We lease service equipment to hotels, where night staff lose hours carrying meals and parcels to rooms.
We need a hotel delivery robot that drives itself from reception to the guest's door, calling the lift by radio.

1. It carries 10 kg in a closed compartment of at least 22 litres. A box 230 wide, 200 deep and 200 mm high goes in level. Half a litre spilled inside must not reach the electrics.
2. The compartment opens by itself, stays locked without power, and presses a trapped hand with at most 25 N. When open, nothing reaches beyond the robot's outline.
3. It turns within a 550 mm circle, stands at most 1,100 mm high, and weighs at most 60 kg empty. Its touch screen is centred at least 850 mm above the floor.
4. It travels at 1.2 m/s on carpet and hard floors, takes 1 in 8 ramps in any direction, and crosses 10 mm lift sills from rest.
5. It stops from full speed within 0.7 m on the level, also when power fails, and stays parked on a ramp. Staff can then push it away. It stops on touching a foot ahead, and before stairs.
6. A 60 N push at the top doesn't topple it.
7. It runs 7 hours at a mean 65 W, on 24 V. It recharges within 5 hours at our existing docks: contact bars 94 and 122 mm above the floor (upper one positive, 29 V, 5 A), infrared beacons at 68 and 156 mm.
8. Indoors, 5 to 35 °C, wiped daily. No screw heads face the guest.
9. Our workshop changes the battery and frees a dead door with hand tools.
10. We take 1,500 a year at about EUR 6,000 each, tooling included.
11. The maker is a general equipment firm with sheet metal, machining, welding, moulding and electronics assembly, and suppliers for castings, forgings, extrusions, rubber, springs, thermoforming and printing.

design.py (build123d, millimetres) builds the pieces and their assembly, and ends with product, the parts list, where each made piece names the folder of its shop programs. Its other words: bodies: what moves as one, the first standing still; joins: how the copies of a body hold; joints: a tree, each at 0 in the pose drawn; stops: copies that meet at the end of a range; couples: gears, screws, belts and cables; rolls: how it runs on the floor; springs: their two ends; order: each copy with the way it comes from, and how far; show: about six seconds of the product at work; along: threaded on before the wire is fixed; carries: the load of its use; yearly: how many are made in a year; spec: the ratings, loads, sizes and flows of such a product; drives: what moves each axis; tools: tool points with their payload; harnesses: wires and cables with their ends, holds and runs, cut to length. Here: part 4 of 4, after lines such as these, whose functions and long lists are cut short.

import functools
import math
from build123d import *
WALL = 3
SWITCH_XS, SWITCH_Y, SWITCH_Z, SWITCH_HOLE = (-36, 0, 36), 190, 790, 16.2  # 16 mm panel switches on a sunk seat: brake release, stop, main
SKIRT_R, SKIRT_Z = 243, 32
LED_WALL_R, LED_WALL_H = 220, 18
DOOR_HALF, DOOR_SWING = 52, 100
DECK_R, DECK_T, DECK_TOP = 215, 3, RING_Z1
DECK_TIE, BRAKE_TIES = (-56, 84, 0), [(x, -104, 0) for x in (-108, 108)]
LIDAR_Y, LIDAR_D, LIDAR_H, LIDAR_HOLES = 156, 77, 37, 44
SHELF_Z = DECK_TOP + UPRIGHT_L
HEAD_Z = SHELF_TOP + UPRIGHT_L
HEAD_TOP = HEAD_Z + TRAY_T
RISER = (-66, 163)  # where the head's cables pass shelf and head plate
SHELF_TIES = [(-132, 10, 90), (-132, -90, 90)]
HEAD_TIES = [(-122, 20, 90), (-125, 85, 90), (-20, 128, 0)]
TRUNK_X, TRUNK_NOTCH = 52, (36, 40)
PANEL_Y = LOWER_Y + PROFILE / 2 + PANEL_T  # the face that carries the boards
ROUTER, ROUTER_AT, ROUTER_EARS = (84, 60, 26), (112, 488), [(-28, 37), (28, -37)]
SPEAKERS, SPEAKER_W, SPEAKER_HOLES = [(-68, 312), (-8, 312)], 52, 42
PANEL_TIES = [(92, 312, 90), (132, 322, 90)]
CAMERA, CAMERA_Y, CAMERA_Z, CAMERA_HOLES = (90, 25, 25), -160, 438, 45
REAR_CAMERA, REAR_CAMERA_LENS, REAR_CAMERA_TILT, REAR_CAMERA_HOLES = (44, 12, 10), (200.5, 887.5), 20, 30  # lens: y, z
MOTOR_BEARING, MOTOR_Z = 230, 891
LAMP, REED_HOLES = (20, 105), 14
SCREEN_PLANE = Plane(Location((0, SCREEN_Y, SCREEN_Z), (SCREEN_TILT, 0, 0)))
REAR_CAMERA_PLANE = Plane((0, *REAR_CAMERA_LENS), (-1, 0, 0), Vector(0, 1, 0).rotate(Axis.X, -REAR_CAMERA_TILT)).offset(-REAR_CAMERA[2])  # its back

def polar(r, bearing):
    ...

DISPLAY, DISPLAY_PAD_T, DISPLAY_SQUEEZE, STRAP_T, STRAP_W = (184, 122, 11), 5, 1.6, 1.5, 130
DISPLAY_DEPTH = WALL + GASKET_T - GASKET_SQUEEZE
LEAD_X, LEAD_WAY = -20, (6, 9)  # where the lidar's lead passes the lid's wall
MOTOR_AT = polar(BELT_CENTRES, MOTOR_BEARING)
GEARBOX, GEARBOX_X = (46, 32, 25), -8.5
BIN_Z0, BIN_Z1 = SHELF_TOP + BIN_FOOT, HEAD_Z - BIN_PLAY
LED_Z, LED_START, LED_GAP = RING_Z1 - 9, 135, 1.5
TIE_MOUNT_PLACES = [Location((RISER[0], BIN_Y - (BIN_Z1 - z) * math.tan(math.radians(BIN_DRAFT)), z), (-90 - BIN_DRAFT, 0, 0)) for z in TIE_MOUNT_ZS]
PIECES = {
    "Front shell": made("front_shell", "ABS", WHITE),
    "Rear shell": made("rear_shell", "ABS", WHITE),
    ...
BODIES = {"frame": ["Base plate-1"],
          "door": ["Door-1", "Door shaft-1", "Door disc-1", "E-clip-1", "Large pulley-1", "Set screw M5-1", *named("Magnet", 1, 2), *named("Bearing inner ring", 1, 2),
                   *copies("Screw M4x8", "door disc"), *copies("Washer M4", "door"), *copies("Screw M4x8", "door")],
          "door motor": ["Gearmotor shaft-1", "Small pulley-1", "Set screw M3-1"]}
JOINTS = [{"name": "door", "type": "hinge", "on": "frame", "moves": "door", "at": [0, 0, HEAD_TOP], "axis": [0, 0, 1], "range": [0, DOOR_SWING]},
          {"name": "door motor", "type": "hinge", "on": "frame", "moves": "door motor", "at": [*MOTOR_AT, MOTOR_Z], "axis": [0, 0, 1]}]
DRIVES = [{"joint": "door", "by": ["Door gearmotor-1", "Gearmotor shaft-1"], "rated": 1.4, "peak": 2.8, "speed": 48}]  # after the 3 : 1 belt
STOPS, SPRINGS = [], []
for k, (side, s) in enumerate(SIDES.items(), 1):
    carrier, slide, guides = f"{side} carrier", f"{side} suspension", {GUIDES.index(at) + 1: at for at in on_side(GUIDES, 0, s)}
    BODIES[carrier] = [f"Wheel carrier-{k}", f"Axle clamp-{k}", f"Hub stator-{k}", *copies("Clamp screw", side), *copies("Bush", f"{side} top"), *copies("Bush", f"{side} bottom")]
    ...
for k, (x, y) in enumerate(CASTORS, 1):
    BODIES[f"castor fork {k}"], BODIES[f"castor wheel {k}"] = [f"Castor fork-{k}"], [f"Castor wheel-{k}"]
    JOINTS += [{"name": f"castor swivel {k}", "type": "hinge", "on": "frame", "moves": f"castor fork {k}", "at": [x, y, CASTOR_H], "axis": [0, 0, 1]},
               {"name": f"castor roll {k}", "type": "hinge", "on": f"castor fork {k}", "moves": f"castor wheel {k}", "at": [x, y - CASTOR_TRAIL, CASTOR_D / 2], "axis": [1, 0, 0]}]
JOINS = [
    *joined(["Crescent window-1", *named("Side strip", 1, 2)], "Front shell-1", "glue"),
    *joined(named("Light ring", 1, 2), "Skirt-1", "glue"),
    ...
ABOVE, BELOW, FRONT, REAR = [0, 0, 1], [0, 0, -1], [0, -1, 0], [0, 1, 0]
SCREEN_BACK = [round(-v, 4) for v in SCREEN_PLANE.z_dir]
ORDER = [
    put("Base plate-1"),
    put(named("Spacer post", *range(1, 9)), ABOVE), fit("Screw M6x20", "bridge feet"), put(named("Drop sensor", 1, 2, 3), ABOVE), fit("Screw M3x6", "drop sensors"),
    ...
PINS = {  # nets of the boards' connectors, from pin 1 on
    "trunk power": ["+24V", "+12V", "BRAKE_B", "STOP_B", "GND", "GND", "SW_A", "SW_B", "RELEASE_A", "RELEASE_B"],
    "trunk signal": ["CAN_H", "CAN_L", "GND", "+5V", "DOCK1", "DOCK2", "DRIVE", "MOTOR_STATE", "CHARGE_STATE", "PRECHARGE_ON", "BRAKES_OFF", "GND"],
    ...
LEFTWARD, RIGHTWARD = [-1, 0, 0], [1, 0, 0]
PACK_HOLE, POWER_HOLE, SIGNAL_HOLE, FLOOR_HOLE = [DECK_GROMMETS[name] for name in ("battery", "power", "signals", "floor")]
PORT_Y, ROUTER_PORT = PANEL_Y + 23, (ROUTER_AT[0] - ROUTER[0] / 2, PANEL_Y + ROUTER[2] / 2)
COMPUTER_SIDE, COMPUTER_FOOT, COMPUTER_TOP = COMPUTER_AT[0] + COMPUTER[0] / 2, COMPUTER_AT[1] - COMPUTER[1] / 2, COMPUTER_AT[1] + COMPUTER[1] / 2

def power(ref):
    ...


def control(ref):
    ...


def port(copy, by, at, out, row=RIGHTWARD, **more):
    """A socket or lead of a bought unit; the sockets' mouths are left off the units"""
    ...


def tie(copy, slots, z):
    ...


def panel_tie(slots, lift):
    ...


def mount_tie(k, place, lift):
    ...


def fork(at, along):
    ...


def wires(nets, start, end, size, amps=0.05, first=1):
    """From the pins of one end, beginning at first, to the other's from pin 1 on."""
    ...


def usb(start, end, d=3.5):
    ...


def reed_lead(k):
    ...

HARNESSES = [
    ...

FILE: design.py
    {"name": "Light ring", "after": "@electronics",
     "ends": {"board": control("J9"), "strip": port("LED strip-1", "lead", (*polar(LED_WALL_R + 1, LED_START + 3), LED_Z - 5), BELOW, pitch=2)},
     "holds": {"panel": panel_tie(PANEL_TIES[1], 1.5)},
     "runs": [{"via": ["board", 75, [135, 102, 356], "panel", 255, [108, 74, 278], [FLOOR_HOLE[0] + 5, FLOOR_HOLE[1], DECK_TOP], [112, 120, 190], "strip"], "cover": "twisted"}],
     "wires": wires(PINS["ring"], "board", "strip", "AWG24", 0.3)},
    {"name": "Trunk", "after": "@electronics",
     "ends": {"power0": power("J4"), "signal0": power("J5"), "power1": control("J1"), "signal1": control("J2")},
     "holds": {"low": fork([TRUNK_X, 62, 296], [0, 0.95, 0.3]), "high": fork([TRUNK_X + 10, 116, 326], [0.1, 0.5, 0.85])},
     "runs": [["power0", 55, "low"], ["signal0", 60, "low"], {"via": ["low", 70, "high"], "cover": "braid"}, ["high", 60, [57, 122, 354], "power1"], ["high", 65, [74, 114, 356], "signal1"]],
     "wires": [*wires(PINS["trunk power"], "power0", "power1", "AWG20", 2.3), *wires(PINS["trunk signal"], "signal0", "signal1", "AWG26")]},  # the CAN pair is twisted, and only 12 V and its return carry 2.3 A
    {"name": "Computer supply", "after": "@electronics",
     "ends": {"board": control("J3"), "computer": port("Computer-1", "pluggable 3.81 2", (COMPUTER_SIDE, PORT_Y, 378), RIGHTWARD, ABOVE)},
     "runs": [{"via": ["board", 65, [26, 110, 382], "computer"], "cover": "twisted"}], "wires": wires(["+12V", "GND"], "board", "computer", "AWG20", 1.9)},
    {"name": "Computer serial", "after": "@electronics",
     "ends": {"board": control("J4"), "computer": port("Computer-1", "JST PH 3", (COMPUTER_SIDE, PORT_Y, 404), RIGHTWARD, ABOVE)},
     "runs": [{"via": ["board", 75, [26, 104, 400], "computer"], "cover": "twisted"}], "wires": wires(["TX>RX", "RX>TX", "GND"], "board", "computer", "AWG26")},
    {"name": "Router supply", "after": "@electronics",
     "ends": {"board": control("J5"), "router": port("Router-1", "Micro-Fit 2x1", (90, ROUTER_PORT[1], ROUTER_AT[1] - ROUTER[1] / 2), BELOW)},
     "runs": [["board", 55, [86, 106, 428], "router"]], "wires": wires(["ROUTER", "GND"], "board", "router", "AWG24", 0.4)},
    {"name": "Network", "after": "@electronics",
     "ends": {"computer": port("Computer-1", "RJ45", (COMPUTER_SIDE, PORT_Y, 436), RIGHTWARD, ABOVE), "router": port("Router-1", "RJ45", (*ROUTER_PORT, 500), LEFTWARD, ABOVE)},
     "runs": [["computer", 90, "router"]], "cables": [{"kind": "Cat6 slim patch cable", "d": 3.6, "from": "computer", "to": "router"}]},
    {"name": "Speakers", "after": "@electronics",
     "ends": {"computer": port("Computer-1", "JST PH 4", (-38, PORT_Y, COMPUTER_FOOT), BELOW),
              **{f"speaker{k}": port(f"Speaker-{k}", "solder", (x + 24, PANEL_Y + 12, z), RIGHTWARD, ABOVE, pitch=8) for k, (x, z) in enumerate(SPEAKERS, 1)}},
     "runs": [["computer", 55, [-33, 90, 326], "speaker1"], ["computer", 100, [-10, 94, 343], [26, 88, 328], "speaker2"]],
     "wires": [*wires(["LEFT+", "LEFT-"], "computer", "speaker1", "AWG24", 0.5), *wires(["RIGHT+", "RIGHT-"], "computer", "speaker2", "AWG24", 0.5, 3)]},
    {"name": "Lidar", "after": "@deck",
     "ends": {"lidar": port("Lidar-1", "lead", (LEAD_X, LIDAR_Y - math.sqrt(LIDAR_D ** 2 / 4 - LEAD_X ** 2), DECK_TOP + 4), FRONT, ABOVE),
              "computer": port("Computer-1", "USB-A", (-100, PORT_Y, COMPUTER_FOOT), BELOW, after="@electronics")},
     "holds": {"tie": tie("Deck-1", DECK_TIE, DECK_TOP + 2)},
     "runs": [["lidar", 67, [-26, 92, 234], "tie", 140, [-92, 84, 250], [-100, 90, 290], "computer"]], "cables": [usb("lidar", "computer")]},
    {"name": "Depth camera", "after": "@shelf",
     "ends": {"camera": port("Depth camera-1", "USB-C", (-CAMERA[0] / 2, CAMERA_Y - 7, CAMERA_Z), LEFTWARD, ABOVE), "computer": port("Computer-1", "USB-A", (-132, PORT_Y, COMPUTER_TOP), ABOVE)},
     "holds": {name: tie("Shelf-1", slots, SHELF_Z - 2) for name, slots in zip(("rear", "front"), SHELF_TIES)},
     "runs": [["camera", 175, [-92, -148, 450], [-122, -130, 520], "front", 105, "rear", 120, [-136, 70, 524], "computer"]], "cables": [usb("camera", "computer")]},
    {"name": "Riser", "after": "Door belt-1",
     "ends": {"head": control("J6"), "switches": control("J7"),
              "screen0": port("Computer-1", "USB-C", (-85, PORT_Y, COMPUTER_TOP), ABOVE), "camera0": port("Computer-1", "USB-A", (-55, PORT_Y, COMPUTER_TOP), ABOVE),
              "screen1": port("Display-1", "USB-C", SCREEN_PLANE.from_local_coords((-78, 35, -DISPLAY_DEPTH - DISPLAY[2])), SCREEN_BACK, list(SCREEN_PLANE.y_dir), exit=RIGHTWARD),
              "camera1": port("Rear camera-1", "lead", REAR_CAMERA_PLANE.from_local_coords((REAR_CAMERA[0] / 2, 0, REAR_CAMERA[2] / 2)), LEFTWARD, ABOVE),
              "motor": port("Door gearmotor-1", "solder", (MOTOR_AT[0], MOTOR_AT[1] + 70, MOTOR_Z - GEARBOX[2] / 2), REAR, pitch=16),
              "shut": reed_lead(1), "open": reed_lead(2), "lamp": port("Bin lamp-1", "JST PH 2", (*LAMP, HEAD_TOP), ABOVE),
              **{name: port(copy, plug, (x, SWITCH_Y - 22, SWITCH_Z - 7), BELOW) for x, (name, copy, plug) in
                 zip(SWITCH_XS, (("release", "Brake release button-1", "JST XH 2"), ("stop", "Stop button-1", "JST XH 4"), ("main", "Main switch-1", "JST PH 2")))}},
     "holds": {"board": fork([35, 125, 465], [-0.8, 0.3, 0.5]), "foot": fork([*RISER, SHELF_Z - 14], ABOVE), "top": fork([*RISER, HEAD_TOP + 5], ABOVE),
               **{f"mount{k}": mount_tie(k, place, 9) for k, place in enumerate(TIE_MOUNT_PLACES, 1)},
               "panel": fork([0, 165, 735], ABOVE), **{f"tie{k}": tie("Head plate-1", slots, HEAD_TOP + 1.4) for k, slots in enumerate(HEAD_TIES, 1)}},
     "runs": [["head", 70, [56, 108, 432], "board"], ["switches", 120, [105, 118, 432], "board"], {"via": ["board", 140, [-50, 158, 500], "foot"], "cover": "braid"},
              ["screen0", 95, [-78, 120, 505], "foot"], ["camera0", 90, [-58, 120, 507], "foot"], {"via": ["foot", 85, "mount1", 100, "mount2", 100, "mount3", 75, [*RISER, HEAD_Z - 6], "top"], "cover": "braid"},
              {"via": ["mount2", 180, [-58, 168, 735], [-40, 182, 695], [-8, 175, 690], "panel"], "cover": "sleeve"}, ["panel", 45, "stop"], ["panel", 65, "main"], ["panel", 65, "release"],
              ["top", 45, [-66, 150, 884], "motor"], ["top", 115, [-84, 152, 882], [-116, 112, 868], "tie2", 70, "tie1", 90, "shut"],
              ["top", 75, [-54, 145, 882], "tie3", 80, [4, 108, 868], "open"], ["tie3", 65, [10, 118, 880], "lamp"],
              ["top", 145, [-76, 150, 905], [-90, 165, 915], [-66, 186, 900], "camera1"], ["top", 185, [-55, 165, 908], [-15, 150, 925], [-25, 120, 936], "screen1"]],
     "wires": [*[wire for k, end in enumerate(("motor", "shut", "open", "lamp")) for wire in wires(PINS["head"][2 * k:2 * k + 2], "head", end, "AWG26", 0.3 if end == "motor" else 0.05, 2 * k + 1)],
               *wires(PINS["switches"][:2], "switches", "main", "AWG24"), *wires(PINS["switches"][2:6], "switches", "stop", "AWG24", 1, 3),
               *wires(PINS["switches"][6:], "switches", "release", "AWG24", 1, 7)],
     "cables": [usb("screen0", "screen1"), usb("camera0", "camera1", 3)]},
]

product = {
    "name": "Hotel delivery robot",
    "yearly": 1500,
    "pieces": PIECES,
    "bodies": BODIES,
    "joins": JOINS,
    "joints": JOINTS,
    "stops": STOPS,
    "springs": SPRINGS,
    "couples": [{"follows": "door motor", "drive": "door", "between": ["Small pulley-1", "Large pulley-1"], "belt": "Door belt-1"}],
    "drives": DRIVES,
    "rolls": {"along": REAR, "wheels": [["left wheel", "Tyre-1"], ["right wheel", "Tyre-2"], *[[f"castor roll {k}", f"Castor wheel-{k}"] for k in range(1, 5)]]},
    "tools": [{"on": "Goods bin-1", "at": [0, 0, BIN_Z0 + WALL], "payload_kg": 10}],
    "carries": [{"on": ["Goods bin-1"], "newtons": 100}],
    "order": ORDER,
    "harnesses": HARNESSES,
    "show": [{"move": {"roll": 300}, "seconds": 1.5}, {"light": True, "seconds": 0.3}, {"move": {"door": DOOR_SWING}, "seconds": 2.1},
             {"move": {"door": 0}, "seconds": 2.1}, {"move": {"roll": 500}, "seconds": 1.2}],
    "spec": {"size": [2 * SKIRT_R, 2 * SKIRT_R, 975], "grams": 46000, "volts": 24, "watts": 65, "run_hours": 7},
}
